## Background
Collectors of 1:50 construction machines want a truck to carry them on the shelf. We need a 1:50 display model, rolled by hand, of a day-cab heavy-haul tractor with three driven axles and a three-axle lowboy trailer with a detachable gooseneck. It is sold to adults and kept indoors at 10 to 40 °C.

## Goals
- Follow a full-size trailer 2.6 m wide.
- Carry a model machine of up to 0.8 kg that stands on 140 × 46 mm, anywhere on the deck.
- Let that machine drive on from the front once the gooseneck is off.
- Every wheel touches a flat shelf and turns.
- The front wheels steer at least 18° each way and the doors open at least 45°. Both stay where they are left.
- The hood opens at least 60° and shows the engine.
- The trailer swings at least 90° each way and stays coupled when towed or backed. It uncouples by hand, without tools.
- The deck's front end can be raised at least 5 mm and stays up when empty.
- The gooseneck comes off the deck by hand and then stays on the tractor, clear of the table.

## Constraints
- Coupled and straight, it fits a display case 520 mm long, 70 mm wide and 90 mm high inside.
- Mass 400 to 600 g, so that it feels solid without straining its carton.
- Fittings that stand out survive a 3 N knock.
- 10,000 a year, at a factory cost of about €20 each.
- The maker is a die-cast model firm. Its finishing barrel takes castings up to 220 mm long. Assembly is by hand, with no time to fit pieces to each other one by one.

## Design

## What the shelf and the hand ask
At 1:50 a 2.6 m trailer is 52 mm wide, which leaves 3 mm each side of a 46 mm machine. I make the flat deck 163.5 mm long for the 140 mm machine. The tractor reaches 144.9 mm ahead of the kingpin and the trailer 319.4 mm behind it, so the rig is 464 mm long in a 520 mm case.

The machine weighs 7.8 N; I design for 10 N. The worst place is the deck's front end, beside the joint with the neck. The other loads are a hand and a 3 N knock.

## Heavy body, light trim
Mass chooses the main material. Zinc weighs 6.7 g/cm³ and ABS 1.05, so a plastic body would fall far short of 400 g unless ballasted. Frames, cab, hood, doors, neck and deck are die-cast zinc; cab, hood and deck are cored from below to stay under 600 g.

Bright trim could also be zinc, but each piece would need polishing before plating. ABS leaves a polished mould ready to plate. At €20 a model, that settles rims, tanks, stacks, steps and rack.

## Twenty-six tyres on one table
Axles in drilled holes would be simplest, but with six of them any warp in a casting lifts a wheel. Instead, each 2 mm steel rod lies in slots open downwards, and a screwed carrier closes them 0.5 mm below the rod. Each axle can fall that far to find the table. One 40 mm rod, knurled at both ends, serves all six axles.

## A kingpin that cannot lift out
A plain pin in a round hole would tow and turn. But once the deck is off, the neck's weight lies behind its support on the tractor and tips its front end up, and a plain pin would slip out. A sprung jaw would hold it, at the price of more small pieces.

I use a keyhole. The 2.5 mm kingpin has a 1.8 mm groove. It enters 2.6 mm left of centre, slides across, and its shoulder drops 0.5 mm into a seat. Its foot catches under the plate after 0.8 mm of lift. With the rig near straight, towing and backing pull along the truck, while the way out lies sideways; with the trailer swung, the seat holds the shoulder.

## Hooks between neck and deck
Cross pins would be strong enough, but they must be lined up by hand under the neck and are easily lost. Two hooks on the neck's base lie under the deck's front beam instead, and a plate above the beam leans on the base, so load tightens the joint.

With 10 N at the hooks, 74 mm behind the kingpin and about 202 mm ahead of the middle axle, the kingpin takes 10 × 202/276 = 7.3 N. The moment is 7.3 × 74 = 540 N mm. Over the 9.2 mm between hooks and plate that is 59 N, or 29 N a hook. It acts about 2.4 mm above the middle of a root 3.9 wide and 3.2 high, giving about 13 MPa, and the 7.3 N that rests on the hooks adds about 2; die-cast zinc yields near 200.

The barbs are 1.7 mm high, so lifting the deck's nose about 2 mm frees it. The sloped hooks lift the beam again when the tractor is backed under it while a hand keeps the deck from rolling. Two short ramps then turn forward from the nose to the table.

## Raising the nose
The neck folds on its base about two pins 53.5 mm behind the kingpin. The fifth wheel can rock 8.8°, which lifts the hinge 53.5 × sin 8.8° = 8.2 mm.

Something must hold it there. Tight 2 mm hinge pins would work at a 1 mm radius. Two cylinders 12.2 mm behind the hinge need a twelfth of that friction. Each is an HDPE barrel whose 1.3 mm mouth grips a 1.4 mm steel rod. At ride height the neck's beams bear on the base's posts, so a displayed machine never relies on friction.

## Steering, doors and hood
The knuckles turn between the chassis and a screwed lower beam, joined by a tie rod. A peg in the tie rod's slot stops them at 22°. Bought O-rings, squeezed by about a fifth round the knuckles' lower pivots and the door posts, give friction without any fitting at the bench.

The hood tips forward on two pins behind the bumper and lies past its balance point, so it needs no catch.

## What each process asks
At 10,000 a year, steel dies and moulds pay.
- **Zinc castings** have draft on most walls, slides for side detail, and drilled pin holes. Most are tumbled and painted. The deck casting is about 265 mm long, too long for the barrel, so its gate and flash are polished off.
- **Moulded ABS** makes interior, engine, flaps, signs and trim, with the thicker pieces cored from hidden sides. Glazing and lamps are polystyrene.
- **Tyres** are moulded rubber, 0.55 mm smaller in the bore than their rims.
- **Pins** are headed from wire. On the pins of hood, neck, fifth wheel and front wheels, a shoulder ends the press and sets the play, so nobody adjusts it. The kingpin is turned, because its groove is too wide and deep to roll.

Knuckle, step box and fuel tank each serve both sides from one shape, which saves tools. Only the O-rings and eight 1.7 mm screws are bought.

The plank strips are ABS in zinc. Over 161 mm and 20 °C they grow about 0.2 mm more than the deck, so they have room at the ends and an elastic glue.

## Order of assembly
1. Press the drive wheels on their axles and trap them with the suspension.
2. Pin the front wheels to the knuckles; trap knuckles and tie rod with the lower beam and its O-rings.
3. Fit engine and fifth wheel.
4. Load glazing, doors and interior into the upturned cab, then screw it to the chassis.
5. Pin the hood, add the bumper, and glue on the side and rear fittings.
6. Build the trailer and neck, hook them together, and couple through the keyhole.

## Check against the brief
- **Scale:** met, deck 52 mm wide.
- **Machine:** met for size, with 163.5 mm of flat deck. Met for load: about 15 MPa in the hooks, about 15 MPa on average across the foot of the plate above the beam, and about 40 N shared by two steel hinge pins. That acts about 1 mm out on their 1.5 mm shanks and gives about 60 MPa, where even soft steel yields above 200.
- **Driving on:** to be tested. The ramps reach the table, but their hinges stand proud of the track, and in the middle the coupling plate stands 5.4 mm above the deck, so the machine needs more ground clearance than that. The buyer has still to be asked how much it has.
- **Wheels on the shelf:** met at ride height, with 0.5 mm of fall at each driven and trailer axle, but missed with the nose fully raised, and with the deck unhooked and its nose on the table. Raised, the deck lifts by 8.2 × 56/250 = 1.8 mm over the first trailer axle and half that over the second, so both hang off the shelf, the first by 1.3 mm. Set down, it stands on its nose and its first axle and lifts by 4 × 56/190 = 1.2 mm over the last, which hangs off by 0.7 mm. Slots with 2.5 mm of fall would reach the shelf, but would leave each axle loose by more than its own 2 mm diameter. Before release, a guide has to be worked out that lets these axles follow the shelf and still holds them closely; the model doesn't have it.
- **Steering and doors:** met, 22° and 55°. Staying put is to be tested.
- **Hood:** met, 70°. Only its weight keeps it shut, so it falls open if the model is held nose down.
- **Swing and coupling:** met, 130° each way; it uncouples by a small lift and a slide to the left.
- **Raised nose:** met, 8 mm, or about 7 after play. Holding is to be tested: I estimate 17 N of grip per cylinder when new and 6 N after years, against 2.8 N needed. The 1.3 mm bore must be checked on first shots.
- **Neck off the deck:** missed. With the rig straight, the support arm drops 0.7 mm on to the frame, and the hooks stay an estimated 1.8 mm above the table, so a leaflet, still to be written, must tell the owner to straighten the rig before unhooking the deck. Turned, the arm misses the frame. With the neck tipped back, the kingpin's shoulder is out of its seat, so a push to the left can free it. Before release, the tractor must keep the neck from turning and from sliding left once the deck is off, without hindering a coupled trailer. A notch for the arm would not be enough, because the neck could turn about it and let the kingpin slide left; a stop near the kingpin, which acts only when the neck is tipped back, has to be worked out too. The model still lacks this restraint.
- **Case:** met, 464 × 62 × 79.5 mm.
- **Mass:** met, 500 g.
- **3 N knock:** missed at the front sign, to be tested on the other fittings. At the top of the sign, 3 × 18.4 N mm shared by two 2.2 mm legs gives 26 MPa; a knock at one end puts nearly all of it on that leg, up to 53 MPa, and ABS yields near 40. The legs and their sockets must grow to about 2.8 mm, which brings one leg alone down to 26 MPa.
- **Cost:** not costed, so the €20 stays open until tools, pieces and handwork are priced. Plated ABS trim, shared shapes and a coupling without a jaw serve it.

Casting is the main compromise. The neck's beams are 3.6 mm wide at their flanges and the posts of its base up to 6.5 mm, so both may sink, while the ramp tips are 0.6 mm and the doors' bevelled front edges thinner still, and may fill badly. The caster has to work out filling and shrinkage before the dies are cut; where they fail, the thick parts need coring and the thin edges more metal.

design.py (build123d, millimetres) builds the pieces and their assembly, and ends with product, the parts list, where each made piece names the folder of its shop programs. Its other words: bodies: what moves as one, the first standing still; joins: how the copies of a body hold; joints: a tree, each at 0 in the pose drawn; after: joints that move first; stops: copies that meet at the end of a range; loops: pins that close a linkage; rolls: how it runs on the floor; order: each copy with the way it comes from, and how far; show: about six seconds of the product at work; comes_out: pulls right out; along: threaded on before the wire is fixed; carries: the load of its use; yearly: how many are made in a year; spec: the ratings, loads, sizes and flows of such a product; turn: leaves its place by turning. Part 1 of 3:

FILE: design.py
"""1:50 die-cast heavy-haul tractor with a detachable-gooseneck lowboy trailer."""
from functools import cache
from math import degrees, radians, sin, tan

from build123d import *

# Tractor and trailer each have their origin on the floor under the kingpin: x to the rear, y to the right.

ADD, CUT, KEEP = Mode.ADD, Mode.SUBTRACT, Mode.INTERSECT
SIDES = LEFT, RIGHT = -1, 1
TURNED = -45

# Walls, fits and fasteners
DRAFT, WALL, PLATE, PLAY, GLUE = 1, 1.2, 1.5, 0.2, 0.15
SOCKET = 1.5
PEG = SOCKET - GLUE
SEAT = 0.04  # two coats of paint, between faces that bear on each other
PIN, PIN_GRIP, PIN_SHOULDER, PIN_HEAD = 1.5, 2.5, 2, 3.2  # pressed in up to the shoulder, on which the moving piece runs
PIN_TIGHT, PIN_FREE, PIVOT_RUN, WHEEL_RUN = 1.45, 2.1, 2.1, 3.6
SMALL_PIN, SMALL_NECK, SMALL_HOLE = 1, 1.12, 1.1  # only the knurled neck under the head grips
RING_BORE, RING_CORD, RING_GAP, RING_GROOVE = 2, 1, 0.8, 1.3  # O-rings, squeezed radially, give doors and steering their friction
SCREW, SCREW_PILOT, SCREW_CLEAR, SCREW_BOSS, SCREW_DEPTH = 1.7, 1.58, 2, 3.8, 4.1  # the pilot tapers to 1.5, for zinc

# Wheels
TYRE_WIDTH, TYRE_STRETCH, TREAD_BLOCKS, RIB = 5.4, 0.55, 36, 0.8
TRUCK_TYRE, TRUCK_RIM, TRUCK_TRACK = 21.6, 13.2, 18.7
TRAILER_TYRE, TRAILER_RIM, TRAILER_TRACK = 19.2, 12, 19.9
TRUCK_Z, TRAILER_Z = TRUCK_TYRE / 2, TRAILER_TYRE / 2
AXLE_PITCH = 28
DRIVE_AXLES = [-23 + k * AXLE_PITCH for k in range(3)]
TRAILER_AXLES = [247.7 + k * AXLE_PITCH for k in range(3)]
AXLE, AXLE_LENGTH, AXLE_KNURL, AXLE_TIGHT = 2, 40, 6, 1.97
AXLE_DROP = 0.5  # each axle can fall this far in its slot, so that all wheels roll
TRUCK_SLOT_Z, TRAILER_SLOT_Z = (z - AXLE / 2 - AXLE_DROP for z in (TRUCK_Z, TRAILER_Z))
SHAFT_Z, SHAFT_END, GEARBOX_X = 13.6, -30, (-114.7, -95)  # the drive line

# Chassis
RAIL_X, RAIL_Y, RAIL_Z = (-138.5, 46.7), (6.7, 8.5), (17.5, 23)
FRAME_TOP = RAIL_Z[1]
CROSS_MEMBERS = (-108, -67.2, -28.5, 40)
MOUNT_Z, MOUNT_PEG, MOUNT_FOOT = 19.5, 2, 12.5  # tanks and steps hang on pegs in the rails and lean on legs below
QUARTER_TENON, SPRAY_FOOT = (1.4, 2.8), 21.4
STEP_X, UREA_X, TANK_X, QUARTER_X, SPRAY_X = -91.3, -74.2, -52.6, -34.7, -31.9
STEP_BACK = 14
STEP_PEGS, UREA_PEGS, TANK_PEGS = (-5, 5), (-2.6, 2.6), (-7.4, 7.4)
TANK_D, TANK_Y, TANK_Z, TANK_LENGTH, UREA_LENGTH = 12.6, 17.8, 16.2, 30.4, 11
SADDLE_PIVOT_Z, SADDLE_Z, SADDLE_EAR_Y = 24.8, (27, 28.5), (8.7, 10.2)  # the fifth wheel
SADDLE_ROCK, SWING = 8.8, 130  # the trailer swings this far each way from straight

# Steering
FRONT_X, FRONT_TRACK, KNUCKLE_Y, KNUCKLE_HALF, KNUCKLE_PIN = -121.5, 21.8, 15.3, 3.4, RING_BORE
STEER_ARM, STEER_LOCK, TIE_PEG, STOP_PEG, KNUCKLE_REACH = 6, 22, 1.3, 2, 2.5
BEAM_TOP, ARM_UNDER = TRUCK_Z - KNUCKLE_HALF - PLAY, TRUCK_Z + KNUCKLE_HALF + SEAT
BEAM_SCREWS = [(FRONT_X, s * sum(RAIL_Y) / 2) for s in SIDES]
FRONT_HUB = (-1.3, 2)

# Cab; rows are z, front, rear, half width, bow of the front
CAB_ROWS = [(23, -112, -79, 20.6, 0.4), (43.5, -111.6, -79.4, 20.2, 0.6), (56, -104.2, -79.7, 18.9, 2.6)]
ROOF_ROWS = [(56, -104, -79.9, 18.7, 2.6), (57.1, -103.4, -80.4, 18.1, 2.6), (57.9, -102.5, -81.3, 17, 2.5), (58.3, -101.5, -82.5, 15.5, 2.4)]
ROOF_Z, FLOOR_Z = ROOF_ROWS[-1][0], FRAME_TOP + WALL
WINDSHIELD = [(-16.6, 44.8), (16.6, 44.8), (15.4, 54.2), (-15.4, 54.2)]
WINDSHIELD_END, VISOR_Z = -100.8, 54.2
REAR_WINDOW = (-7, 7), (46, 54)
DOORWAY = [(-105.9, 22), (-105.6, 41.5), (-99.8, 54.9), (-85.3, 54.9), (-84.8, 22)]
DOOR = [(-99.4, 23.2), (-105.4, 29.5), (-105.2, 41.4), (-99.5, 54.5), (-85.7, 54.5), (-85.2, 23.2)]
DOOR_WINDOW = [(-103.4, 41.4), (-98.7, 53.3), (-87.2, 53.3), (-86.9, 44.7), (-94.4, 44.4), (-97.4, 41.4)]
DOOR_PIVOT, DOOR_PIN, DOOR_ARM_Z, DOOR_THROAT, DOOR_OPEN = (-107.9, 17), 1.6, (31, 35), 4.3, 55
DOOR_BEARING, DOOR_BEARING_Z, DOOR_RING_Z = (-104.9, 14.1), (39.2, 42.6), 40.9  # a block in each front corner of the cab
DASH_Z = (38.3, 42.3)
COLUMN_AT, COLUMN_TILT = (-103.2, -10, 40.9), 50
CAB_SCREWS = [(-82.3, s * 11) for s in SIDES]
CAB_DOWEL_AT, CAB_DOWEL = (-112.6, 10.2), 1.8
GUARD_FRONT, GUARD_Y, GUARD_Z = -111.9, (20.6, 24.3), (9.5, 30.4)
ROOF_LAMPS = [(-96.5, -13.5), (-99.6, -4), (-99.8, 0), (-99.6, 4), (-96.5, 13.5)]
HORNS = [(-91.5, s * 9) for s in SIDES]
LAMP_AXIS, HORN_AXIS = 1, 1.35  # above the roof
MIRROR_X, MIRROR_AT = -105.4, (-102.2, 39.3)
MIRROR_TAB, LAMP_TAB, HORN_PEGS = (3, 1.3), (2.6, 1), (0, 4.2)
VISOR_TAB_Y, VISOR_TAB_Z = (7, 9), (54.9, 55.9)
STACK_AT, STACK_PEGS = (-81.4, 23), (28, 42)
STACK_PEG_X = -82.6

# Hood; rows are x and top for the bonnet, and x, half width, top, radius for the fenders
HOOD_FRONT, HOOD_REAR, HOOD_Z, HOOD_RAKE = -142.5, -112.3, 18.6, 2
HOOD_HALF, HOOD_FLARE, HOOD_LEAN = 12.8, 10.5, 3
BONNET_ROWS = [(-143.5, 34.8), (-138, 37.2), (-130.5, 39.6), (-122, 41.8), (HOOD_REAR, 43.6)]
FENDER_ROWS = [(-140.2, 17.5, 23.4, 3.2), (-138.6, 20.6, 26.6, 4.6), (-134.6, 23.2, 30, 5.6), (-128.5, 24.3, 32.4, 5.6), (-120.5, 24.5, 33.2, 5.6), (HOOD_REAR, 24.5, 31.2, 5.6)]
ARCH_X, ARCH_R, FLARE_R, FLARE_Y = -121, 14.5, 16.3, 24.8
HOOD_PIVOT, HOOD_LUG_Y, HOOD_REST_Z, HOOD_OPEN = (HOOD_FRONT + 2, 16.4), (8.7, 10.3), 39.5, 70
HORN_Z, HORN_END = (14.4, 18.4), HOOD_FRONT + 13  # the chassis horns that carry hood and bumper
INTAKE_X, INTAKE_Z, INTAKE_PEGS = -119.6, 36.8, (-3, 3)
GRILLE_Z, GRILLE_PEGS, LAMP_PEGS = 26.3, (-5, 5), (-1.3, 1.3)
BUMPER_Z = (11, 18.3)

# Headache rack and signs
RACK_X, RACK_HALF, RACK_Z, RACK_SHOULDER = (-78.7, -74.7), 20, (25.5, 63.5), 60.5
RACK_MID = sum(RACK_X) / 2
LIGHT_Z, SIGN_POST = 2.2, 2.2
SIGN_PEG, SIGN_TAPER, SIGN_TIGHT, SIGN_SPARE = 3, 3, 0.02, 0.9  # the posts stick by tapers, with no shoulder: one that is 0.09 small sinks 0.9 and grips
FRONT_SIGN_Y, LIGHT_LEG_Y, REAR_SIGN_X, REAR_SIGN_Y = 17.9, 12, 314.6, 22.3

# Gooseneck
NECK_Y, NECK_UNDER = (8.2, 11.8), 30
NECK_SIDE = [(-3.9, 29.6), (-3.8, 33.5), (2.5, 35), (41, 36.8), (50, 35.8), (70.1, 28), (70.3, 20), (58, 20), (52, 23.4), (47, 28), (40, NECK_UNDER)]
NECK_WEB = [(0, 30.8), (0, 33.2), (41, 35.6), (49.6, 34.6), (62.4, 29.7), (62.4, 21.4), (60, 21.4), (55, 29), (40, 31.2)]
NECK_MEMBERS = [(-3.15, 33.3), (8, 34.8), (19, 35.3), (38.5, 36.2), (53.5, 33.6), (56.5, 31.8)]
NECK_PIVOT, NECK_FOLD = (53.5, 26.5), 11.5
KINGPIN, KINGPIN_HEAD, KINGPIN_SEAT, KINGPIN_LENGTH = 2.5, 4.7, 32.6, 8
KINGPIN_NECK, KINGPIN_DROP, KINGPIN_LIFT = 1.8, 0.5, 0.8  # its shoulder drops into the fifth wheel, and it can rise until its foot catches under the plate
KEYHOLE_Y = -2.6  # the way in lies to one side, where neither towing nor backing takes the pin
PROP_AT, PROP_GAP = (40.2, 33.4), 0.7  # the support arm, and its foot's height over the tractor's frame
BASE_X, BASE_Y, BASE_Z, BASE_WALL, BASE_WALL_TOP = (60, 70.3), (7.3, 13.8), (4, 20), 2.5, 29.3
FITTING_Z, PACK_Z, RIVET_Z = 23, 26.6, 15.7

# Lift cylinders, upright in the posts of the base and pinned to the ends of the beams
RAM_X, RAM_Y, RAM_Z, RAM_SLOT = 65.7, sum(NECK_Y) / 2, (7.2, 27), 1.7
BARREL, BARREL_Z, BARREL_BORE, BARREL_DEPTH = 3.1, (2.2, 12.4), 1.3, 7
BARREL_RING, BARREL_WINDOW = 1.5, 1.5  # the height that grips the rod, and the width that guides it below
POCKET_FLOOR = RAM_Z[0] + BARREL_Z[0] - 0.4
ROD, ROD_LENGTH, ROD_END, ROD_FLAT = 1.4, 15, 1.3, 3.2

# Coupling: the deck's front beam lies behind two hooks, and the plate above it leans on the base's block
HOOK_X, HOOK_Y, HOOK_SEAT, HOOK_TOP, HOOK_TIP, HOOK_LEAN = 74, (3.6, 7.5), 7.2, 8.9, 82, 0.3
THRUST_X, THRUST_Z = 69, (16.7, 17.9)
UNHOOK, DETACHED, SET_DOWN = 0.6, 40, -1.2  # the deck's nose is lifted by this angle, drawn back, and set on the table

# Deck and rear frame
DECK_HALF, DECK_Z, DECK_FRONT, DECK_REAR, NOSE_X, NOSE_Y = 26, (4, 12.5), 70.5, 234, 57.3, 14.4
WELL_HALF, BAY, BAYS, FIRST_MEMBER, OPEN_MEMBERS = 8, 12.4, 13, 83.2, 10
PLANK_X, PLANK_Y, PLANK_WIDTH, PLANK_JOINTS = (72.3, 233.7), 17.8, 10.8, (39.2, 92.4)
WHEEL_BAY, HUMP_END = (244.5, 309), 238.2
BEAM_Y, REAR_Z, TROUGH_Z, TAIL_X = (10.1, 11.6), (11.8, 21.5), 13.2, 316.7
BOLSTERS, BOLSTER_TOP = [262.6, 262.6 + AXLE_PITCH], 20.5
TAIL_LAMPS, TAIL_LAMP_Z, LENS, LENS_SEAT = (15.8, 19.3, 22.8), 17.5, 2.6, 0.5
FLAP_Y, FLAP_PEG_Z, FLAP_PEGS = 19.5, 14.8, (-4, 4)
RAMP_PIVOT, RAMP_Y, RAMP_HALF, RAMP_EAR, RAMP_EYE, RAMP_OPEN = (55.7, 9.6), 19.9, 5.3, 2, 2.6, 190
RAMP_DOWN = 189  # with the deck's nose on the table, the ramp's tip lies on it too
TOW_EYE = (317.8, 12.8)


def spot(axis, u, v, w):
    """The point at w along the axis; u and v are the other two of x, y, z."""
    return Vector({"x": (w, u, v), "y": (u, w, v), "z": (u, v, w)}[axis])


def raised(axis, sketch, start, end, draft, mode, pair):
    """Extrudes a sketch from start to end, narrowing by the draft; pair repeats it on the other side of the vehicle."""
    with BuildPart() as feature:
        extrude(sketch, abs(end - start), dir=(0, 0, 1), taper=draft)
    plane = Plane(spot(axis, 0, 0, start), spot(axis, 1, 0, 0), spot(axis, 0, 0, -1 if axis == "y" else 1))
    upright = feature.part if (end > start) != (axis == "y") else feature.part.mirror(Plane.XY)
    solid = plane.location * upright
    add([solid, solid.mirror(Plane.XZ)] if pair else solid, mode=mode)


def pad(axis, outline, start, end, draft=DRAFT, r=0, mode=ADD, pair=False):
    with BuildSketch() as sketch:
        Polygon(*outline, align=None)
        if r:
            fillet(sketch.vertices(), r)
    raised(axis, sketch.sketch, start, end, draft, mode, pair)


def box(axis, us, vs, start, end, draft=DRAFT, r=0, mode=ADD, pair=False):
    size = abs(us[1] - us[0]), abs(vs[1] - vs[0])
    with BuildSketch() as sketch, Locations((sum(us) / 2, sum(vs) / 2)):
        RectangleRounded(*size, r) if r else Rectangle(*size)
    raised(axis, sketch.sketch, start, end, draft, mode, pair)


def rod(axis, centre, d, start, end, draft=0, mode=ADD, pair=False):
    with BuildSketch() as sketch, Locations(centre):
        Circle(d / 2)
    raised(axis, sketch.sketch, start, end, draft, mode, pair)


def turn(profile, at=Location(), mode=ADD):
    """Revolves points (radius, z) about z."""
    with BuildPart() as feature:
        with BuildSketch(Plane.XZ):
            Polygon(*profile, align=None)
        revolve()
    add(at * feature.part, mode=mode)


def parted(xs, half, z, lean, mode=ADD):
    """A prism along x that is half wide at its parting z; above and below, its sides lean out."""
    side = [(half + abs(dz) * tan(radians(lean)), z + dz) for dz in (-20, 0, 20)]
    pad("x", side + [(-y, height) for y, height in reversed(side)], *xs, draft=0, mode=mode)


def drill(holes):
    for at, along, d, depth in holes:
        with Locations(Plane(at, z_dir=along)):
            Cylinder(d / 2, 2 * depth, mode=CUT)


def bowed(plane, half, base, top, bow, r, lean=0, r_base=0):
    """A section with a straight base, sides that lean in, a bowed top and round corners."""
    narrow = half - tan(radians(lean)) * (top - bow - base)
    with BuildSketch(plane) as section:
        with BuildLine():
            Polyline((-narrow, top - bow), (-half, base), (half, base), (narrow, top - bow))
            ThreePointArc((narrow, top - bow), (0, top), (-narrow, top - bow))
        make_face()
        fillet(section.vertices().group_by(Axis.Y)[-1], r)
        if r_base:
            fillet(section.vertices().group_by(Axis.Y)[0], r_base)
    return section.sketch


def about(centre, half):
    return centre - half, centre + half


def along_x(xs):
    return Locations(*[(x, 0) for x in xs])


def handed(part, side):
    """Pieces that come as a pair are drawn for the right side."""
    return part if side == RIGHT else part.mirror(Plane.XZ)


def crosswise(x, z, y, d, depth):
    """A hole from each side of the vehicle."""
    return [((x, s * y, z), (0, -s, 0), d, depth) for s in SIDES]


def between(axles):
    return [(x + AXLE_PITCH / 2, 0) for x in axles[:-1]]


# ---------------------------------------------------------------- wheels and pins

def tyre(d, rim):
    with BuildPart() as part:
        with BuildSketch(Plane.XZ) as section:
            with Locations(((rim - TYRE_STRETCH) / 2, 0)):
                Rectangle((d - rim + TYRE_STRETCH) / 2, TYRE_WIDTH, align=(Align.MIN, Align.CENTER))
            fillet(section.vertices().group_by(Axis.X)[-1], 1.1)
            chamfer(section.vertices().group_by(Axis.X)[0], 0.3)
            with Locations((d / 2, -0.5), (d / 2, 0.5)):
                Rectangle(0.3, 0.35, mode=CUT)
        revolve()
        for side in SIDES:  # staggered tread blocks on both shoulders
            with PolarLocations(d / 2, TREAD_BLOCKS, side * 90 / TREAD_BLOCKS), Locations((0, 0, side * 1.8)):
                Box(0.6, 0.45, 1.8, mode=CUT)
    return part.part


def make_truck_tyre():
    return tyre(TRUCK_TYRE, TRUCK_RIM)


def make_trailer_tyre():
    return tyre(TRAILER_TYRE, TRAILER_RIM)


def nuts_and_hand_holes(radius, face):
    with BuildSketch() as nuts, PolarLocations(2.7, 10):
        RegularPolygon(0.42, 6)
    raised("z", nuts.sketch, face - 0.2, face + 0.6, 0, ADD, False)
    with PolarLocations(radius - 1.9, 5, 18):
        Cylinder(0.6, 12, mode=CUT)


def dual_rim(d, track, hanger):
    """Two tyre seats either side of a rib, a deep dish, and a boss that spaces the wheel off its hanger."""
    r, face, boss, floor = d / 2, TYRE_WIDTH + RIB / 2, hanger + PLAY - track, AXLE_LENGTH / 2 - track
    with BuildPart() as part:
        turn([(0, 5.4), (1.2, 5.4), (1.7, 4.9), (1.9, 2.9), (r - 2.7, 2.9), (r - 1.1, 3.8), (r - 1, 5), (r - 0.7, face), (r - 0.02, face),
              (r + 0.03, RIB / 2), (r + 0.7, RIB / 2), (r + 0.7, -RIB / 2), (r + 0.03, -RIB / 2), (r - 0.02, -face), (r - 0.95, -face),
              (r - 1.1, 2.6), (r - 2.7, 1.8), (2.3, 1.8), (2.15, boss), (AXLE / 2 + PLAY, boss),
              (AXLE / 2 + 0.15, floor - AXLE_KNURL), (AXLE_TIGHT / 2, floor - AXLE_KNURL), (AXLE_TIGHT / 2, floor), (0, floor)])
        nuts_and_hand_holes(r, 2.9)
    return part.part


def make_drive_rim():
    return dual_rim(TRUCK_RIM, TRUCK_TRACK, RAIL_Y[1])


def make_trailer_rim():
    return dual_rim(TRAILER_RIM, TRAILER_TRACK, BEAM_Y[0])


def make_front_rim():
    r, face, (back, front), bore = TRUCK_RIM / 2, TYRE_WIDTH / 2, FRONT_HUB, (PIN_SHOULDER + PLAY) / 2
    with BuildPart() as part:
        turn([(bore, front), (3.5, front), (r - 1.1, 0.9), (r - 1, 2), (r - 0.7, face), (r - 0.02, face), (r + 0.03, -face),
              (r + 0.7, -face), (r + 0.7, -face - RIB), (r - 1, -face - RIB), (r - 1.1, -0.3), (3.3, 0.9), (2.2, 0.9), (2.1, back), (bore, back)])
        nuts_and_hand_holes(r, front)
    return part.part


def pin_profile(d, length, head, high, neck=None):
    """A headed pin: the underside of its head at z = 0, its shank down. neck: diameter and length of a thicker part under the head."""
    step = [(d / 2, -neck[1]), (neck[0] / 2, -neck[1]), (neck[0] / 2, 0)] if neck else [(d / 2, 0)]
    return [(0, -length), (d / 2 - 0.15, -length), (d / 2, 0.25 - length), *step, (head / 2, 0), (head / 2, high - 0.3), (head / 2 - 0.4, high), (0, high)]


RAMP_PIN_GRIP, RAM_PIN_GRIP = RAMP_EAR - 0.1, NECK_Y[1] - RAM_Y - RAM_SLOT / 2
PIVOT_PIN_PROFILE = pin_profile(PIN, PIVOT_RUN + PIN_GRIP, PIN_HEAD, 0.7, (PIN_SHOULDER, PIVOT_RUN))
WHEEL_PIN_PROFILE = pin_profile(PIN, WHEEL_RUN + PIN_GRIP, PIN_HEAD, 0.7, (PIN_SHOULDER, WHEEL_RUN))
KINGPIN_PROFILE = pin_profile(KINGPIN, KINGPIN_LENGTH, KINGPIN_HEAD, 0.9)
RAMP_PIN_PROFILE = pin_profile(SMALL_PIN, 2 * RAMP_HALF - 0.3, 1.8, 0.5, (SMALL_NECK, RAMP_PIN_GRIP))
RAM_PIN_PROFILE = pin_profile(SMALL_PIN, NECK_Y[1] - NECK_Y[0], 1.8, 0.4, (SMALL_NECK, RAM_PIN_GRIP))
KINGPIN_GROOVE = SADDLE_Z[0] - KINGPIN_LIFT - KINGPIN_SEAT, SADDLE_Z[1] - KINGPIN_DROP - KINGPIN_SEAT
AXLE_PROFILE = [(0, -AXLE_LENGTH / 2), (AXLE / 2 - 0.2, -AXLE_LENGTH / 2), (AXLE / 2, 0.3 - AXLE_LENGTH / 2)]
AXLE_PROFILE += [(r, -z) for r, z in reversed(AXLE_PROFILE)]


def revolved(profile):
    with BuildPart() as part:
        turn(profile)
    return part.part


def make_axle():
    return revolved(AXLE_PROFILE)


def make_pivot_pin():
    return revolved(PIVOT_PIN_PROFILE)


def make_kingpin():
    """A groove leaves a shoulder, which takes the pull, and a foot, which holds the neck down"""
    low, high = KINGPIN_GROOVE
    with BuildPart() as part:
        turn(KINGPIN_PROFILE)
        turn([(KINGPIN_NECK / 2, low), (KINGPIN, low), (KINGPIN, high), (KINGPIN_NECK / 2, high)], mode=CUT)
    return part.part


def make_wheel_pin():
    return revolved(WHEEL_PIN_PROFILE)


def make_cylinder_pin():
    return revolved(RAM_PIN_PROFILE)


def make_ramp_pin():
    return revolved(RAMP_PIN_PROFILE)


def make_screw(length):
    with BuildPart() as part:
        turn([(0, -length), (0.15, -length), (SCREW / 2, 1.36 - length), (SCREW / 2, 0), (1.6, 0), (1.6, 0.8), (1.1, 1.4), (0, 1.4)])
    return part.part


def make_friction_ring():
    with BuildPart() as part:
        Torus((RING_BORE + RING_CORD) / 2, RING_CORD / 2)
    return part.part

def hangers(axles, z, ys, top, boss_top):
    """Plates under the frame, slotted from below for the axles, and bosses for the screws of the carrier"""
    under = z - AXLE / 2 - AXLE_DROP
    with along_x(axles):
        box("z", (-3.2, 3.2), ys, top, under, pair=True)
        box("y", about(0, AXLE / 2 + 0.15), (0, z + AXLE / 2), -12, 12, draft=0, mode=CUT)
    with Locations(*between(axles)):
        rod("z", (0, 0), SCREW_BOSS + 0.3, boss_top, under, DRAFT)
        rod("z", (0, 0), SCREW_PILOT, under, under + SCREW_DEPTH, 0.6, CUT)

def carrier(axles, top, y, spring_top, driven):
    """Closes the axle slots from below and carries dummy air springs, and differentials or brake chambers"""
    under = top - PLATE
    with BuildPart() as part:
        box("z", (axles[0] - 3.2, axles[-1] + 6.5), (y - 2.4, y), top, under, draft=0, pair=True)
        box("z", (axles[0], axles[-1]), (-1.2, 1.2), top, under, draft=0)
        with along_x(axles):
            box("z", (-1.8, 1.8), (-y, y), top, under, draft=0)
            rod("z", (6.5, y - 1.2), 4.2, under, spring_top, DRAFT, pair=True)
            rod("z", (6.5, y - 1.2), 2, under, spring_top - WALL, DRAFT, CUT, pair=True)
            if driven:
                turn([(0, top - 4), (2, top - 3.7), (3.6, top - 2.3), (4.2, under), (4.2, top), (0, top)])
                turn([(0, top - 2.8), (1.7, top - 2.5), (2.9, top - 1.3), (3, top), (0, top)], mode=CUT)
            else:
                rod("z", (-3, 4), 3.2, top, under - 1.4, pair=True)
        with Locations(*between(axles)):
            rod("z", (0, 0), SCREW_BOSS + 0.6, top, under)
            rod("z", (0, 0), SCREW_CLEAR, top, under, mode=CUT)
    return part.part


def make_suspension():
    """With the gearbox, which is glued under a cross member behind the engine, and the propeller shaft"""
    (front, rear), under, axle = GEARBOX_X, TRUCK_SLOT_Z - PLATE, DRIVE_AXLES[0]
    with BuildPart() as divider:  # takes the shaft down to the first axle
        pad("y", [(axle - 3.9, under), (SHAFT_END, SHAFT_Z), (SHAFT_END + 0.2, SHAFT_Z + 1.8), (axle - 2.9, SHAFT_Z + 1.8), (axle - 2.7, under)], -2, 2, draft=0)
        box("z", (SHAFT_END - 1, axle), (-1.8, 1.8), under, RAIL_Z[0], mode=KEEP)
    with BuildPart() as part:
        add(carrier(DRIVE_AXLES, TRUCK_SLOT_Z, RAIL_Y[1] - PLAY, RAIL_Z[0] - PLAY, True))
        add(divider.part)
        rod("x", (0, SHAFT_Z), 2.2, rear - 1, SHAFT_END + 1)
        for x in (rear + 2.5, CROSS_MEMBERS[1], SHAFT_END - 2.5):  # universal joints
            rod("x", (0, SHAFT_Z), 3.2, *about(x, 1.2))
        box("z", about(CROSS_MEMBERS[1], 0.8), (-1.2, 1.2), SHAFT_Z, RAIL_Z[0])  # centre bearing
        box("z", GEARBOX_X, (-4.5, 4.5), SHAFT_Z, SHAFT_Z - 3.2, draft=15, r=1.5)
        box("z", GEARBOX_X, (-4.5, 4.5), SHAFT_Z, RAIL_Z[0], r=1.5)
        box("z", (front, CROSS_MEMBERS[0] - 1.3), (-4.5, 4.5), SHAFT_Z, FRAME_TOP - 0.3, r=1.5)  # bell housing
        box("z", (front + WALL, CROSS_MEMBERS[0] - 2.5), (-3.1, 3.1), FRAME_TOP, SHAFT_Z - 1.8, mode=CUT)
        box("z", (CROSS_MEMBERS[0] + 0.6, rear - 1.5), (-3, 3), RAIL_Z[0], SHAFT_Z - 1.8, mode=CUT)
    return part.part


def make_axle_carrier():
    return carrier(TRAILER_AXLES, TRAILER_SLOT_Z, BEAM_Y[0] - PLAY, REAR_Z[0] - PLAY, False)


# ---------------------------------------------------------------- tractor frame and steering

LEGS = [x + dx for x, pegs in ((STEP_X, STEP_PEGS), (TANK_X, TANK_PEGS)) for dx in pegs]
MOUNTS = LEGS + [UREA_X + dx for dx in UREA_PEGS]
CHASSIS_HOLES = crosswise(*HOOD_PIVOT, RAIL_Y[1], PIN_TIGHT, 5) + crosswise(0, SADDLE_PIVOT_Z, RAIL_Y[1], PIN_TIGHT, 5)


def make_chassis(holes=CHASSIS_HOLES):
    under, (px, pz), (inner, outer), tail = FRAME_TOP - PLATE, HOOD_PIVOT, RAIL_Y, RAIL_X[1]
    with BuildPart() as part:
        box("z", RAIL_X, RAIL_Y, FRAME_TOP, RAIL_Z[0], pair=True)
        pad("y", [(tail - 5, FRAME_TOP), (tail, FRAME_TOP), (tail, 19.5)], -10, 10, draft=0, mode=CUT)
        with along_x(CROSS_MEMBERS):
            box("z", (-0.8, 0.8), about(0, RAIL_Y[0] + 0.5), FRAME_TOP, RAIL_Z[0])
        for x, half in [(x, 2.1) for x, _ in between(DRIVE_AXLES)] + [(0, 3.5)]:
            box("z", about(x, half), about(0, RAIL_Y[0] + 0.5), FRAME_TOP, under, draft=0)
        hangers(DRIVE_AXLES, TRUCK_Z, (RAIL_Y[0] + 0.1, RAIL_Y[1] - 0.1), RAIL_Z[0], under)
        box("z", (-3.5, 3.5), (4.5, RAIL_Y[1]), FRAME_TOP, SADDLE_Z[0] - 0.5, pair=True)  # fifth-wheel lugs, whose corners stop its rocking
        box("z", about(CAB_SCREWS[0][0], 2.2), (-13.4, 13.4), FRAME_TOP, under, draft=0)
        with Locations(*CAB_SCREWS):
            rod("z", (0, 0), SCREW_CLEAR, FRAME_TOP, under, mode=CUT)
        box("z", about(CAB_DOWEL_AT[0], 2), (RAIL_Y[0] + 0.5, CAB_DOWEL_AT[1] + 2), under, FRAME_TOP, pair=True)  # takes the cab's dowels
        rod("z", CAB_DOWEL_AT, CAB_DOWEL + 0.1, under, FRAME_TOP, mode=CUT, pair=True)
        box("z", (px - 1.9, HORN_END), (4.3, RAIL_Y[1] - 0.1), HORN_Z[1], HORN_Z[0], pair=True)
        pad("x", [(inner - 0.1, HORN_Z[1]), (outer - 0.2, HORN_Z[1]), (outer - 0.2, FRAME_TOP), (inner, FRAME_TOP)], RAIL_X[0], HORN_END, draft=0, pair=True)
        box("z", (px - 1.85, px - 0.85), (-4.6, 4.6), HORN_Z[0], pz + 0.5, draft=0)
        pad("y", [(px - 2, pz + 0.7), (px - 0.7, pz + 2.1), (px - 2, pz + 2.1)], -10, 10, draft=0, mode=CUT)
        box("z", about(FRONT_X, 2), about(0, KNUCKLE_Y + 2), ARM_UNDER, ARM_UNDER + PLATE, r=1.9)  # upper half of the front axle
        pad("x", [(inner - 0.15, ARM_UNDER + 1), (outer + 0.15, ARM_UNDER + 1), (outer, FRAME_TOP), (inner, FRAME_TOP)], *about(FRONT_X, 2), draft=0, pair=True)
        rod("z", (FRONT_X, KNUCKLE_Y), KNUCKLE_PIN + PLAY, ARM_UNDER, ARM_UNDER + PLATE, mode=CUT, pair=True)
        with Locations(*BEAM_SCREWS):
            rod("z", (0, 0), SCREW_BOSS + 0.1, ARM_UNDER, BEAM_TOP, DRAFT)
            rod("z", (0, 0), SCREW_PILOT, BEAM_TOP, BEAM_TOP + SCREW_DEPTH, 0.6, CUT)
        with along_x(MOUNTS):
            rod("y", (0, MOUNT_Z), MOUNT_PEG + GLUE, RAIL_Y[0], RAIL_Y[1], mode=CUT, pair=True)
        with along_x(LEGS):
            box("z", (-1.4, 1.4), (RAIL_Y[0] + 0.1, RAIL_Y[1] - 0.1), RAIL_Z[0], MOUNT_FOOT, pair=True)
        box("y", about(QUARTER_X, 1.2), about(MOUNT_Z, 1.9), RAIL_Y[1] - 0.5, TRUCK_TRACK - 5.8, r=0.6, pair=True)  # arms of the quarter fenders
        box("y", about(QUARTER_X, QUARTER_TENON[0] / 2), about(MOUNT_Z, QUARTER_TENON[1] / 2), TRUCK_TRACK - 5.8, TRUCK_TRACK - 0.2, pair=True)
        with along_x([x + dx for x in DRIVE_AXLES for dx in (-7, -4, 4, 7)]):  # frame bolts
            rod("y", (0, 20.4), 0.9, RAIL_Y[1] - 0.5, RAIL_Y[1] + 0.25, pair=True)
        drill(holes)
    return part.part


def make_axle_beam():
    """Lower half of the front axle, with glands for the friction rings, a shelf under the tie rod and the peg that stops it"""
    under, pivot = BEAM_TOP - PLATE, (FRONT_X, KNUCKLE_Y)
    with BuildPart() as part:
        box("z", about(FRONT_X, 2), about(0, KNUCKLE_Y), BEAM_TOP, under, draft=2)
        box("z", (FRONT_X, FRONT_X + STEER_ARM + 2), (-5, 5), BEAM_TOP, under, draft=2, r=1)
        rod("z", pivot, 5.1, BEAM_TOP, BEAM_TOP - KNUCKLE_REACH, 2, pair=True)
        rod("z", (FRONT_X + STEER_ARM - PLAY, 0), STOP_PEG, BEAM_TOP, BEAM_TOP + 2)
        rod("z", pivot, KNUCKLE_PIN + 2 * RING_GAP + SEAT, BEAM_TOP, BEAM_TOP - RING_GROOVE, mode=CUT, pair=True)
        rod("z", pivot, KNUCKLE_PIN + PLAY, BEAM_TOP, BEAM_TOP - KNUCKLE_REACH, mode=CUT, pair=True)
        with Locations(*BEAM_SCREWS):
            rod("z", (0, 0), SCREW_CLEAR, BEAM_TOP, under, mode=CUT)
    return part.part


STUB = FRONT_TRACK - KNUCKLE_Y + FRONT_HUB[0] - 0.1
KNUCKLE_HOLES = [((0, STUB, 0), (0, -1, 0), PIN_TIGHT, STUB + 2.5)]


def make_knuckle(holes=KNUCKLE_HOLES):
    """The same above and below its stub, so that it serves both sides"""
    r, end = KNUCKLE_PIN / 2, KNUCKLE_HALF + KNUCKLE_REACH
    upper = [(2.1, 0), (2, KNUCKLE_HALF), (r, KNUCKLE_HALF), (r, end - 0.4), (r - 0.25, end), (0, end)]
    with BuildPart() as part:
        turn([(x, -z) for x, z in reversed(upper[1:])] + upper)
        rod("y", (0, 0), 3.5, -2.3, STUB)
        box("z", (0, STEER_ARM + 1.6), (-1.5, 1.5), -0.7, 0.7, draft=0, r=1.2)
        rod("z", (STEER_ARM, 0), TIE_PEG + PLAY, -1, 1, mode=CUT)
        drill(holes)
    return part.part


def make_tie_rod():
    """The ends of its slot meet the beam's peg at full lock"""
    under, reach = BEAM_TOP + 0.1, STEER_ARM * sin(radians(STEER_LOCK)) + STOP_PEG / 2
    with BuildPart() as part:
        box("z", (-1, 1), about(0, KNUCKLE_Y), under, under + PLATE, draft=2)
        box("z", (-2.8, 2.4), about(0, reach + WALL), under, under + PLATE, draft=2, r=1.2)
        box("z", (-1.75, 1.35), about(0, reach + 0.05), under + PLATE, under, draft=2, mode=CUT)
        rod("z", (0, KNUCKLE_Y), 3, under, TRUCK_Z - 0.7 - PLAY, 2, pair=True)
        rod("z", (0, KNUCKLE_Y), TIE_PEG, under, TRUCK_Z + 1, pair=True)
    return part.part


SADDLE_HOLES = crosswise(0, SADDLE_PIVOT_Z, SADDLE_EAR_Y[1], PIN_FREE, 2.5)


def make_fifth_wheel(holes=SADDLE_HOLES):
    """A forked plate that rocks on two pins, with a keyhole and a recessed seat for the kingpin"""
    half = SADDLE_EAR_Y[1]
    with BuildPart() as ears:
        box("z", (-2, 2), SADDLE_EAR_Y, SADDLE_Z[0], SADDLE_PIVOT_Z, draft=0, pair=True)
        rod("y", (0, SADDLE_PIVOT_Z), 3.8, *SADDLE_EAR_Y, pair=True)
        box("z", (-2, 2), SADDLE_EAR_Y, SADDLE_Z[0], SADDLE_PIVOT_Z - 2, mode=KEEP, pair=True)
    with BuildPart() as part:
        pad("z", [(-8, -5), (-4, -half), (4, -half), (11, -7), (11, -4.5), (3.2, 0), (11, 4.5), (11, 7), (4, half), (-4, half), (-8, 5)], *SADDLE_Z, draft=2, r=1)
        add(ears.part)
        with BuildSketch() as keyhole:
            SlotCenterPoint((0, KEYHOLE_Y / 2), (0, 0), KINGPIN_NECK + PLAY)
            with Locations((0, KEYHOLE_Y)):
                Circle((KINGPIN + PLAY) / 2)
        raised("z", keyhole.sketch, *SADDLE_Z, 0, CUT, False)
        rod("z", (0, 0), KINGPIN + PLAY, SADDLE_Z[1], SADDLE_Z[1] - KINGPIN_DROP - PLAY, mode=CUT)
        drill(holes)
    return part.part


def make_engine():
    """Block, rocker cover and radiator; its sump fits between the rails"""
    with BuildPart() as part:
        box("z", (-135, -115), about(0, RAIL_Y[0] - GLUE), FRAME_TOP, FRAME_TOP - 2.5, r=0.6)
        box("z", (-138, -115), about(0, RAIL_Y[1]), FRAME_TOP, FLOOR_Z, draft=0)
        box("z", (-134.5, -115.5), (-5.5, 5.5), FLOOR_Z, 32, draft=2, r=1.2)
        box("z", (-133.5, -116.5), (-3, 3), 32, 34.4, draft=8, r=1.2)
        with along_x(range(-131, -118, 3)):
            box("z", (-0.5, 0.5), (-2, 2), 34.2, 34.8, draft=0)
        box("z", (-137.9, -135.7), (-8, 8), FLOOR_Z, 33.5, r=0.6)
        rod("z", (-128, 6), 4, FLOOR_Z, 30, 2, pair=True)
        box("z", (-133.2, -116.8), (-4.2, 4.2), FRAME_TOP - 2.5, 30.8, mode=CUT)
    return part.part


def make_bumper():
    """Its middle is low, and the grille rests on it when the hood is open"""
    plan = lambda z, inset, end: bowed(Plane((0, 0, z), (0, 1, 0), (0, 0, 1)), 24.3 - inset, end, 2.4 - HOOD_FRONT - inset, 5, 5.6 - inset, 12)
    with BuildPart() as part:
        loft([plan(BUMPER_Z[0], 0, 134.8), plan(BUMPER_Z[1], 0.15, 134.9)], ruled=True)
        loft([plan(BUMPER_Z[0], 1.6, 134), plan(BUMPER_Z[1], 1.45, 134)], ruled=True, mode=CUT)
        pad("x", [(-12.9, HORN_Z[0]), (12.9, HORN_Z[0]), (21, 19), (-21, 19)], -150, -130, draft=0, mode=CUT)  # the fenders swing through this notch
        box("z", (HOOD_FRONT - 1.4, HORN_END), about(0, RAIL_Y[1]), HORN_Z[0] - 2, HORN_Z[0], draft=0)  # glued under the horns
        box("z", about(HOOD_FRONT + 4.2, 0.7), (-4.25, 4.25), HORN_Z[0], HORN_Z[0] + 1.5, draft=0)  # fits between the horns
    return part.part


# ---------------------------------------------------------------- hood

GRILLE_FACE = Plane((HOOD_FRONT, 0, HOOD_Z), (0, -1, 0), (-1, 0, 0)).rotated((0, HOOD_RAKE, 0))


def hood_half(x):
    return HOOD_HALF + (x - HOOD_FRONT) * tan(radians(HOOD_FLARE))


def intake_face(side):
    flare, lean = tan(radians(HOOD_FLARE)), tan(radians(HOOD_LEAN))
    return Plane((INTAKE_X, side * (hood_half(INTAKE_X) - (INTAKE_Z - HOOD_Z) * lean), INTAKE_Z), (1, side * flare, 0), (-flare, side, lean))


def lamp_face(side):
    return Plane((-138, side * 19.6, 23.2), (3, side * 4, 0), (-4, side * 3, 1.6))


def into(face, x, y):
    return face.from_local_coords((x, y, 0)), -face.z_dir, SOCKET, 2.4


HOOD_HOLES = crosswise(*HOOD_PIVOT, HOOD_LUG_Y[1], PIN_FREE, 2.5) + [into(GRILLE_FACE, x, GRILLE_Z - HOOD_Z) for x in GRILLE_PEGS] + [
    into(face, x, 0) for s in SIDES for face, pegs in ((lamp_face(s), LAMP_PEGS), (intake_face(s), INTAKE_PEGS)) for x in pegs]


@cache
def hood_body(inset):
    """Bonnet and fenders as a solid; an inset one runs out past the open bottom and rear."""
    past = 1 if inset else 0
    base, lean = HOOD_Z - past, past * tan(radians(HOOD_LEAN))
    at = lambda x: x + past * (x == HOOD_REAR)
    with BuildPart() as fenders:
        loft([bowed(Plane.YZ.offset(at(x) + inset * max(0, 1 - k / 2)), half - inset * 1.05, base, top - inset * 1.05, 1, r - inset, 2)
              for k, (x, half, top, r) in enumerate(FENDER_ROWS)])
        for side in SIDES:
            split(bisect_by=lamp_face(side).offset(-inset), keep=Keep.BOTTOM)
        split(bisect_by=GRILLE_FACE.offset(-2.6 - inset), keep=Keep.BOTTOM)
    with BuildPart() as body:
        loft([bowed(Plane.YZ.offset(at(x)), hood_half(at(x)) + lean - inset, base, top - inset * 1.05, 1.5, 2.8 - inset, HOOD_LEAN) for x, top in BONNET_ROWS])
        split(bisect_by=GRILLE_FACE.offset(-inset), keep=Keep.BOTTOM)
        if not inset:
            fillet(body.faces().sort_by(Axis.X)[0].edges().sort_by(Axis.Z)[1:], 1.4)
        add(fenders.part)
    return body.part


def make_hood(holes=HOOD_HOLES):
    px, pz = HOOD_PIVOT
    with BuildPart() as ribs:  # corner posts over the hinge lugs, the lip that rests on the cowl, and the fenders' end walls
        box("z", (HOOD_FRONT, px + 2.2), (HOOD_LUG_Y[0] - 0.4, 13.4), 40, HOOD_Z, pair=True)
        box("z", (HOOD_REAR - WALL, HOOD_REAR), (-12, 12), 46, HOOD_REST_Z, draft=0)
        box("z", (HOOD_REAR - WALL - 0.2, HOOD_REAR), (15.5, 25), 46, 22, draft=0.6, pair=True)
        add(hood_body(WALL / 2), mode=KEEP)
    with BuildPart() as flares:
        rod("y", (ARCH_X, TRUCK_Z), 2 * FLARE_R, 21, FLARE_Y, draft=12, pair=True)
        box("y", (HOOD_FRONT, HOOD_REAR), (HOOD_Z, 40), -30, 30, draft=0, mode=KEEP)
    with BuildPart() as part:
        add(hood_body(0))
        add(flares.part)
        box("z", about(ARCH_X, 1.4), (20.8, 22.4), 29.6, 31.5, r=0.5, pair=True)  # side markers
        add(hood_body(WALL), mode=CUT)
        add(ribs.part)
        rod("y", (ARCH_X, TRUCK_Z), 2 * ARCH_R, -30, 30, mode=CUT)
        box("z", about(px, 1.9), HOOD_LUG_Y, HOOD_Z, pz, draft=0, pair=True)
        rod("y", HOOD_PIVOT, 3.8, *HOOD_LUG_Y, pair=True)
        drill(holes)
    return part.part


def make_grille():
    """A frame with upright bars"""
    with BuildPart() as part:
        pad("z", [(-10, -7), (10, -7), (10.6, 7.2), (-10.6, 7.2)], 0, WALL, draft=0, r=1.6)
        with along_x([1.6 * k for k in range(-5, 6)]):
            box("z", (-0.5, 0.5), (-5.6, 5.8), WALL, WALL - 0.25, draft=0, mode=CUT)
        with along_x(GRILLE_PEGS):
            rod("z", (0, 0), PEG, 0, -WALL)
    return part.part


def make_air_intake():
    with BuildPart() as part:
        pad("z", [(-6, -1.1), (6, -1.9), (6, 1.9), (-6, 1.1)], 0, WALL, draft=8, r=0.7)
        pad("z", [(-5, -0.4), (5.2, -1.1), (5.2, 1.1), (-5, 0.4)], WALL, WALL - 0.3, draft=0, mode=CUT)
        with along_x(INTAKE_PEGS):
            rod("z", (0, 0), PEG, 0, -WALL)
    return part.part


def make_headlamp():
    with BuildPart() as part:
        box("z", (-3, 3), (-1.6, 1.6), 0, 0.9, draft=20, r=1.2)
        with along_x(LAMP_PEGS):
            rod("z", (0, 0), PEG, 0, -WALL)
    return part.part


# ---------------------------------------------------------------- cab

def cab_section(row, inset, drop=0):
    z, front, rear, half, bow = row
    return bowed(Plane((0, 0, z - drop), (0, 1, 0), (0, 0, 1)), half - inset, inset - rear, -front - inset * 1.1, bow, 3 - inset, r_base=2.4 - inset)


@cache
def cab_body(inset):
    """The cab as a solid; an inset one has a plain ceiling."""
    with BuildPart() as body:
        loft([cab_section(row, inset) for row in CAB_ROWS], ruled=True)
        if inset:
            loft([cab_section(CAB_ROWS[-1], inset), cab_section(ROOF_ROWS[-2], inset, inset - 0.4)], ruled=True)
        else:
            loft([cab_section(row, 0) for row in ROOF_ROWS])
    return body.part


def cab_side(z):
    (z0, *_, y0, _), (z1, *_, y1, _) = CAB_ROWS[:2] if z <= CAB_ROWS[1][0] else CAB_ROWS[1:]
    return y0 + (y1 - y0) * (z - z0) / (z1 - z0)


def guard_back(z):
    """The inner face of a mudguard, which leans by the draft."""
    return GUARD_Y[0] + (FRAME_TOP - z) * tan(radians(DRAFT))


def mudguard():
    """The fixed rear part of the right front fender."""
    (y0, y1), (z0, z1) = GUARD_Y, GUARD_Z
    with BuildPart() as part:
        with BuildSketch(Plane.XZ.offset(0.2 - y0)):
            with BuildLine():
                Spline((GUARD_FRONT, z1), (-107, 26), (-103.8, 19), (-103, z0))
                Polyline((-103, z0), (GUARD_FRONT - 0.3, z0), (GUARD_FRONT, z1))
            make_face()
        extrude(amount=y0 - 0.2 - y1, taper=4)
        crest = part.faces().sort_by(Axis.Y)[-1].edges().sort_by(SortBy.LENGTH)[-1]
        fillet(crest, 1.6)
        pad("x", [(guard_back(z0), z0), (y1 - 0.02, z0), (y1 - 0.38, z1), (guard_back(z1), z1)], -115, -100, draft=0, mode=KEEP)
        pad("y", [(GUARD_FRONT + 0.1, FRAME_TOP), (-106.1, FRAME_TOP), (-106.4, 24.6), (-108.8, 27.6), (GUARD_FRONT + 0.3, z1 - 0.5)], y0 - 3, y0 + 0.3, draft=0)  # root
        rod("y", (ARCH_X, TRUCK_Z), 2 * ARCH_R, 0, 30, mode=CUT)
        box("y", (ARCH_X, ARCH_X + ARCH_R), (0, TRUCK_Z), 0, 30, draft=0, mode=CUT)
    return part.part

def door_bearings(room=0):
    """The blocks in the cab's front corners, grown by room"""
    x, y = DOOR_BEARING
    box("z", (-113, x + room), (y - room, 19.4 + room), 52, DOOR_BEARING_Z[0], pair=True)

def visor_tabs(front, rear, play=0):
    (y0, y1), (z0, z1) = VISOR_TAB_Y, VISOR_TAB_Z
    box("x", (y0 - play, y1 + play), (z0 - play, z1 + play), front, rear, draft=0, mode=CUT if play else ADD, pair=True)


CAB_HOLES = [hole for z in STACK_PEGS for hole in crosswise(STACK_PEG_X, z, cab_side(z), SOCKET, 1.8)]


def make_cab(holes=CAB_HOLES):
    """With both mudguards and the upper bearings of the doors; two dowels at the cowl place it on the chassis."""
    (z0, z1), bore, guard = DOOR_BEARING_Z, RING_BORE / 2 + RING_GAP + 0.08, mudguard()
    with BuildPart() as bosses:
        with Locations(*CAB_SCREWS):
            box("z", (-SCREW_BOSS / 2 - 0.35, 3.5), about(0, SCREW_BOSS / 2 + 0.35), ROOF_Z, FLOOR_Z, draft=0.6, r=1.4)
            rod("z", (0, 0), SCREW_PILOT, FLOOR_Z, FLOOR_Z + SCREW_DEPTH, 0.6, CUT)
        door_bearings()
        add(cab_body(WALL * 0.7), mode=KEEP)
    with BuildPart() as part:
        add(cab_body(0))
        add([guard, handed(guard, LEFT)])
        box("z", (HOOD_REAR - 1.5, -111), (8.3, 9.9), FRAME_TOP, HOOD_REST_Z, pair=True)  # cowl ribs under the hood
        rod("z", CAB_DOWEL_AT, 3, FRAME_TOP, FRAME_TOP + 2.5, 2, pair=True)
        rod("z", CAB_DOWEL_AT, CAB_DOWEL, FRAME_TOP, FRAME_TOP - PLATE, DRAFT, pair=True)
        add(cab_body(WALL), mode=CUT)
        pad("y", DOORWAY, -GUARD_Y[0] - 0.05, GUARD_Y[0] + 0.05, draft=0, mode=CUT)
        add(bosses.part)
        pad("x", WINDSHIELD, -115, WINDSHIELD_END, draft=0, r=1.4, mode=CUT)
        box("x", *REAR_WINDOW, -78, -82, draft=0, r=1.2, mode=CUT)
        visor_tabs(-108, -102, 0.05)
        for side in SIDES:  # glands of the doors' friction rings
            turn([(0, z0), (bore + 0.15, z0), (bore + 0.03, z0 + 0.4), (bore - 0.03, z1), (0, z1)], Pos(DOOR_PIVOT[0], side * DOOR_PIVOT[1]), CUT)
        with Locations(*ROOF_LAMPS):
            box("z", *[about(0, size / 2 + 0.05) for size in LAMP_TAB], ROOF_Z, CAB_ROWS[-1][0], draft=0, mode=CUT)
        with Locations(*HORNS), along_x(HORN_PEGS):
            rod("z", (0, 0), SOCKET, ROOF_Z, CAB_ROWS[-1][0], mode=CUT)
        drill(holes)
    return part.part


def make_door(side):
    """Its swan-neck arm reaches round the pillar to a post, which stands on the floor and carries a friction ring up in the cab's bearing."""
    (px, py), heights = DOOR_PIVOT, [row[0] for row in CAB_ROWS]
    edge = [(Vector(x - px, cab_side(z) - py).length + 0.15, z) for x, z in DOOR[:4]]
    pin, seat, (low, high) = DOOR_PIN / 2, RING_BORE / 2 + 0.03, about(DOOR_RING_Z, RING_GROOVE / 2)
    with BuildPart() as part:
        pad("x", [(cab_side(z), z) for z in heights] + [(cab_side(z) - WALL, z) for z in reversed(heights)], -107, -84, draft=0)
        pad("y", DOOR, 15, 22, draft=0, r=0.6, mode=KEEP)
        pad("y", DOOR_WINDOW, 15, 22, draft=0, r=0.7, mode=CUT)
        turn([(0, 20), (edge[0][0], 20), *edge[:3], (edge[3][0], edge[3][1] + 0.1), (0, edge[3][1] + 0.1)], Pos(px, py), CUT)  # bevels the front edge to swing clear
        box("y", (-92, -87.4), (29.1, 30.1), cab_side(30) - 0.3, cab_side(30) + 0.5, draft=0, r=0.4)  # handle
        box("y", *[about(at, (size + GLUE) / 2) for at, size in zip(MIRROR_AT, MIRROR_TAB)], 18, 22, draft=0, mode=CUT)
        with Locations(DOOR_PIVOT):
            pad("z", [(0.25, 0.55), (DOOR_THROAT, -1.1), (DOOR_THROAT, 2.7), (5.5, 2.7), (5.5, -2.3), (4, -2.3), (-0.25, -0.55)], *DOOR_ARM_Z, draft=0)
            turn([(0, FRAME_TOP + 0.1), (pin - 0.25, FRAME_TOP + 0.1), (pin, FRAME_TOP + 0.4), (pin, FLOOR_Z), (1.25, FLOOR_Z), (1.25, low - 2), (1.75, low - 1.3), (1.75, low),
                  (seat, low), (seat, high), (1.5, high), (1.5, high + 0.4), (1.1, high + 0.8), (0, high + 0.8)])
    return handed(part.part, side)


def make_cab_floor():
    """With both seats and the lower bearings of the doors; its edges stop them flush"""
    half = cab_side(FLOOR_Z) - WALL
    with BuildPart() as part:
        extrude(cab_section(CAB_ROWS[0], WALL + 0.1), WALL)
        box("z", (-105.6, -85.1), about(0, half), FRAME_TOP, FLOOR_Z, draft=0)
        pad("y", [(-105.6, FRAME_TOP), (-99.7, FRAME_TOP), (-105.6, 29.2)], half - 0.1, half + WALL - 0.1, draft=0, pair=True)  # sill corners
        box("z", (-95, -85), (5.5, 14.5), FLOOR_Z, 33, draft=2, r=1.5, pair=True)
        box("z", (-88.2, -85.4), (5.9, 14.1), 33, 46, draft=1.5, r=1, pair=True)
        box("z", (-87.8, -85.8), (7.8, 12.2), 46, 49, draft=2, r=0.7, pair=True)
        box("z", (-93.8, -86.2), (6.7, 13.3), FRAME_TOP, 31.8, draft=2, mode=CUT, pair=True)
        box("z", (-108.25, -105.45), about(0, 12.35), FLOOR_Z, FLOOR_Z + 1.2, draft=0)  # fits into the dashboard
        rod("z", (-99, 0), 1.8, FLOOR_Z, 31, DRAFT)  # gear lever
        rod("z", DOOR_PIVOT, DOOR_PIN + PLAY, FRAME_TOP, FLOOR_Z, mode=CUT, pair=True)
        with Locations(*CAB_SCREWS):
            rod("z", (0, 0), SCREW_CLEAR, FRAME_TOP, FLOOR_Z, mode=CUT)
    return part.part


COLUMN = Plane(COLUMN_AT).rotated((0, COLUMN_TILT, 0))
DASH_HOLES = [(COLUMN.origin, -COLUMN.z_dir, SOCKET, 4.5)]


def make_dashboard(holes=DASH_HOLES):
    """Stands on a rib of the floor"""
    with BuildPart() as part:
        box("z", (-109.8, -102.4), (-14, 14), *DASH_Z)
        split(bisect_by=COLUMN, keep=Keep.BOTTOM)
        box("z", (-109.8, -103.8), (-14, 14), DASH_Z[0], FLOOR_Z)
        box("z", (-108.35, -105.35), about(0, 12.45), FLOOR_Z, DASH_Z[1] - WALL, draft=0.6, mode=CUT)
        drill(holes)
    return part.part


def make_steering_wheel():
    with BuildPart() as part:
        Torus(4, 0.55)
        for angle in (0, 110, -110):
            with Locations(Rot(0, 0, angle)):
                box("z", (0, 4), (-0.6, 0.6), -0.45, 0.45, draft=0)
        turn([(0, 0.7), (1.3, 0.7), (1.6, 0), (1.1, -5), (PEG / 2, -5), (PEG / 2, -7), (0, -7)])
    return part.part


def make_windshield():
    """Glued inside the cab, with a margin round the opening that clears the doors' bearings"""
    with BuildPart() as corners:
        door_bearings(GLUE)
        pad("x", [(y * 0.99, z + GLUE) for y, z in WINDSHIELD], -115, WINDSHIELD_END, draft=0, r=1.4, mode=CUT)
    with BuildPart() as part:
        add(cab_body(WALL + 0.03))
        add(cab_body(WALL + 0.95), mode=CUT)
        pad("x", [(y * 1.03, z + (0.7 if z > 50 else -1)) for y, z in WINDSHIELD], -115, WINDSHIELD_END, draft=0, mode=KEEP)
        add(corners.part, mode=CUT)
    return part.part


def make_rear_window():
    """A pane that stands in its opening, with a flange inside"""
    (_, y), (z0, z1) = REAR_WINDOW
    with BuildPart() as part:
        box("x", about(0, y + 1), about(0, (z1 - z0) / 2 + 1), 0, -0.9, draft=0, r=1.2)
        box("x", about(0, y - 0.1), about(0, (z1 - z0) / 2 - 0.1), 0, 0.7, draft=0, r=1.2)
    return part.part


def make_visor():
    z, front, _, half, bow = CAB_ROWS[-1]
    with BuildPart() as part:
        loft([cab_section((VISOR_Z, front - 3, -90, half + 0.7, bow), 0), cab_section((VISOR_Z + 0.7, front - 2.9, -90, half + 0.65, bow), 0),
              cab_section((z - 0.1, front - 1, -90, half + 0.6, bow), 0)], ruled=True)
        split(bisect_by=Plane.YZ.offset(WINDSHIELD_END), keep=Keep.BOTTOM)
        add(cab_body(-0.03), mode=CUT)
        visor_tabs(front - 0.4, front + 1)
    return part.part
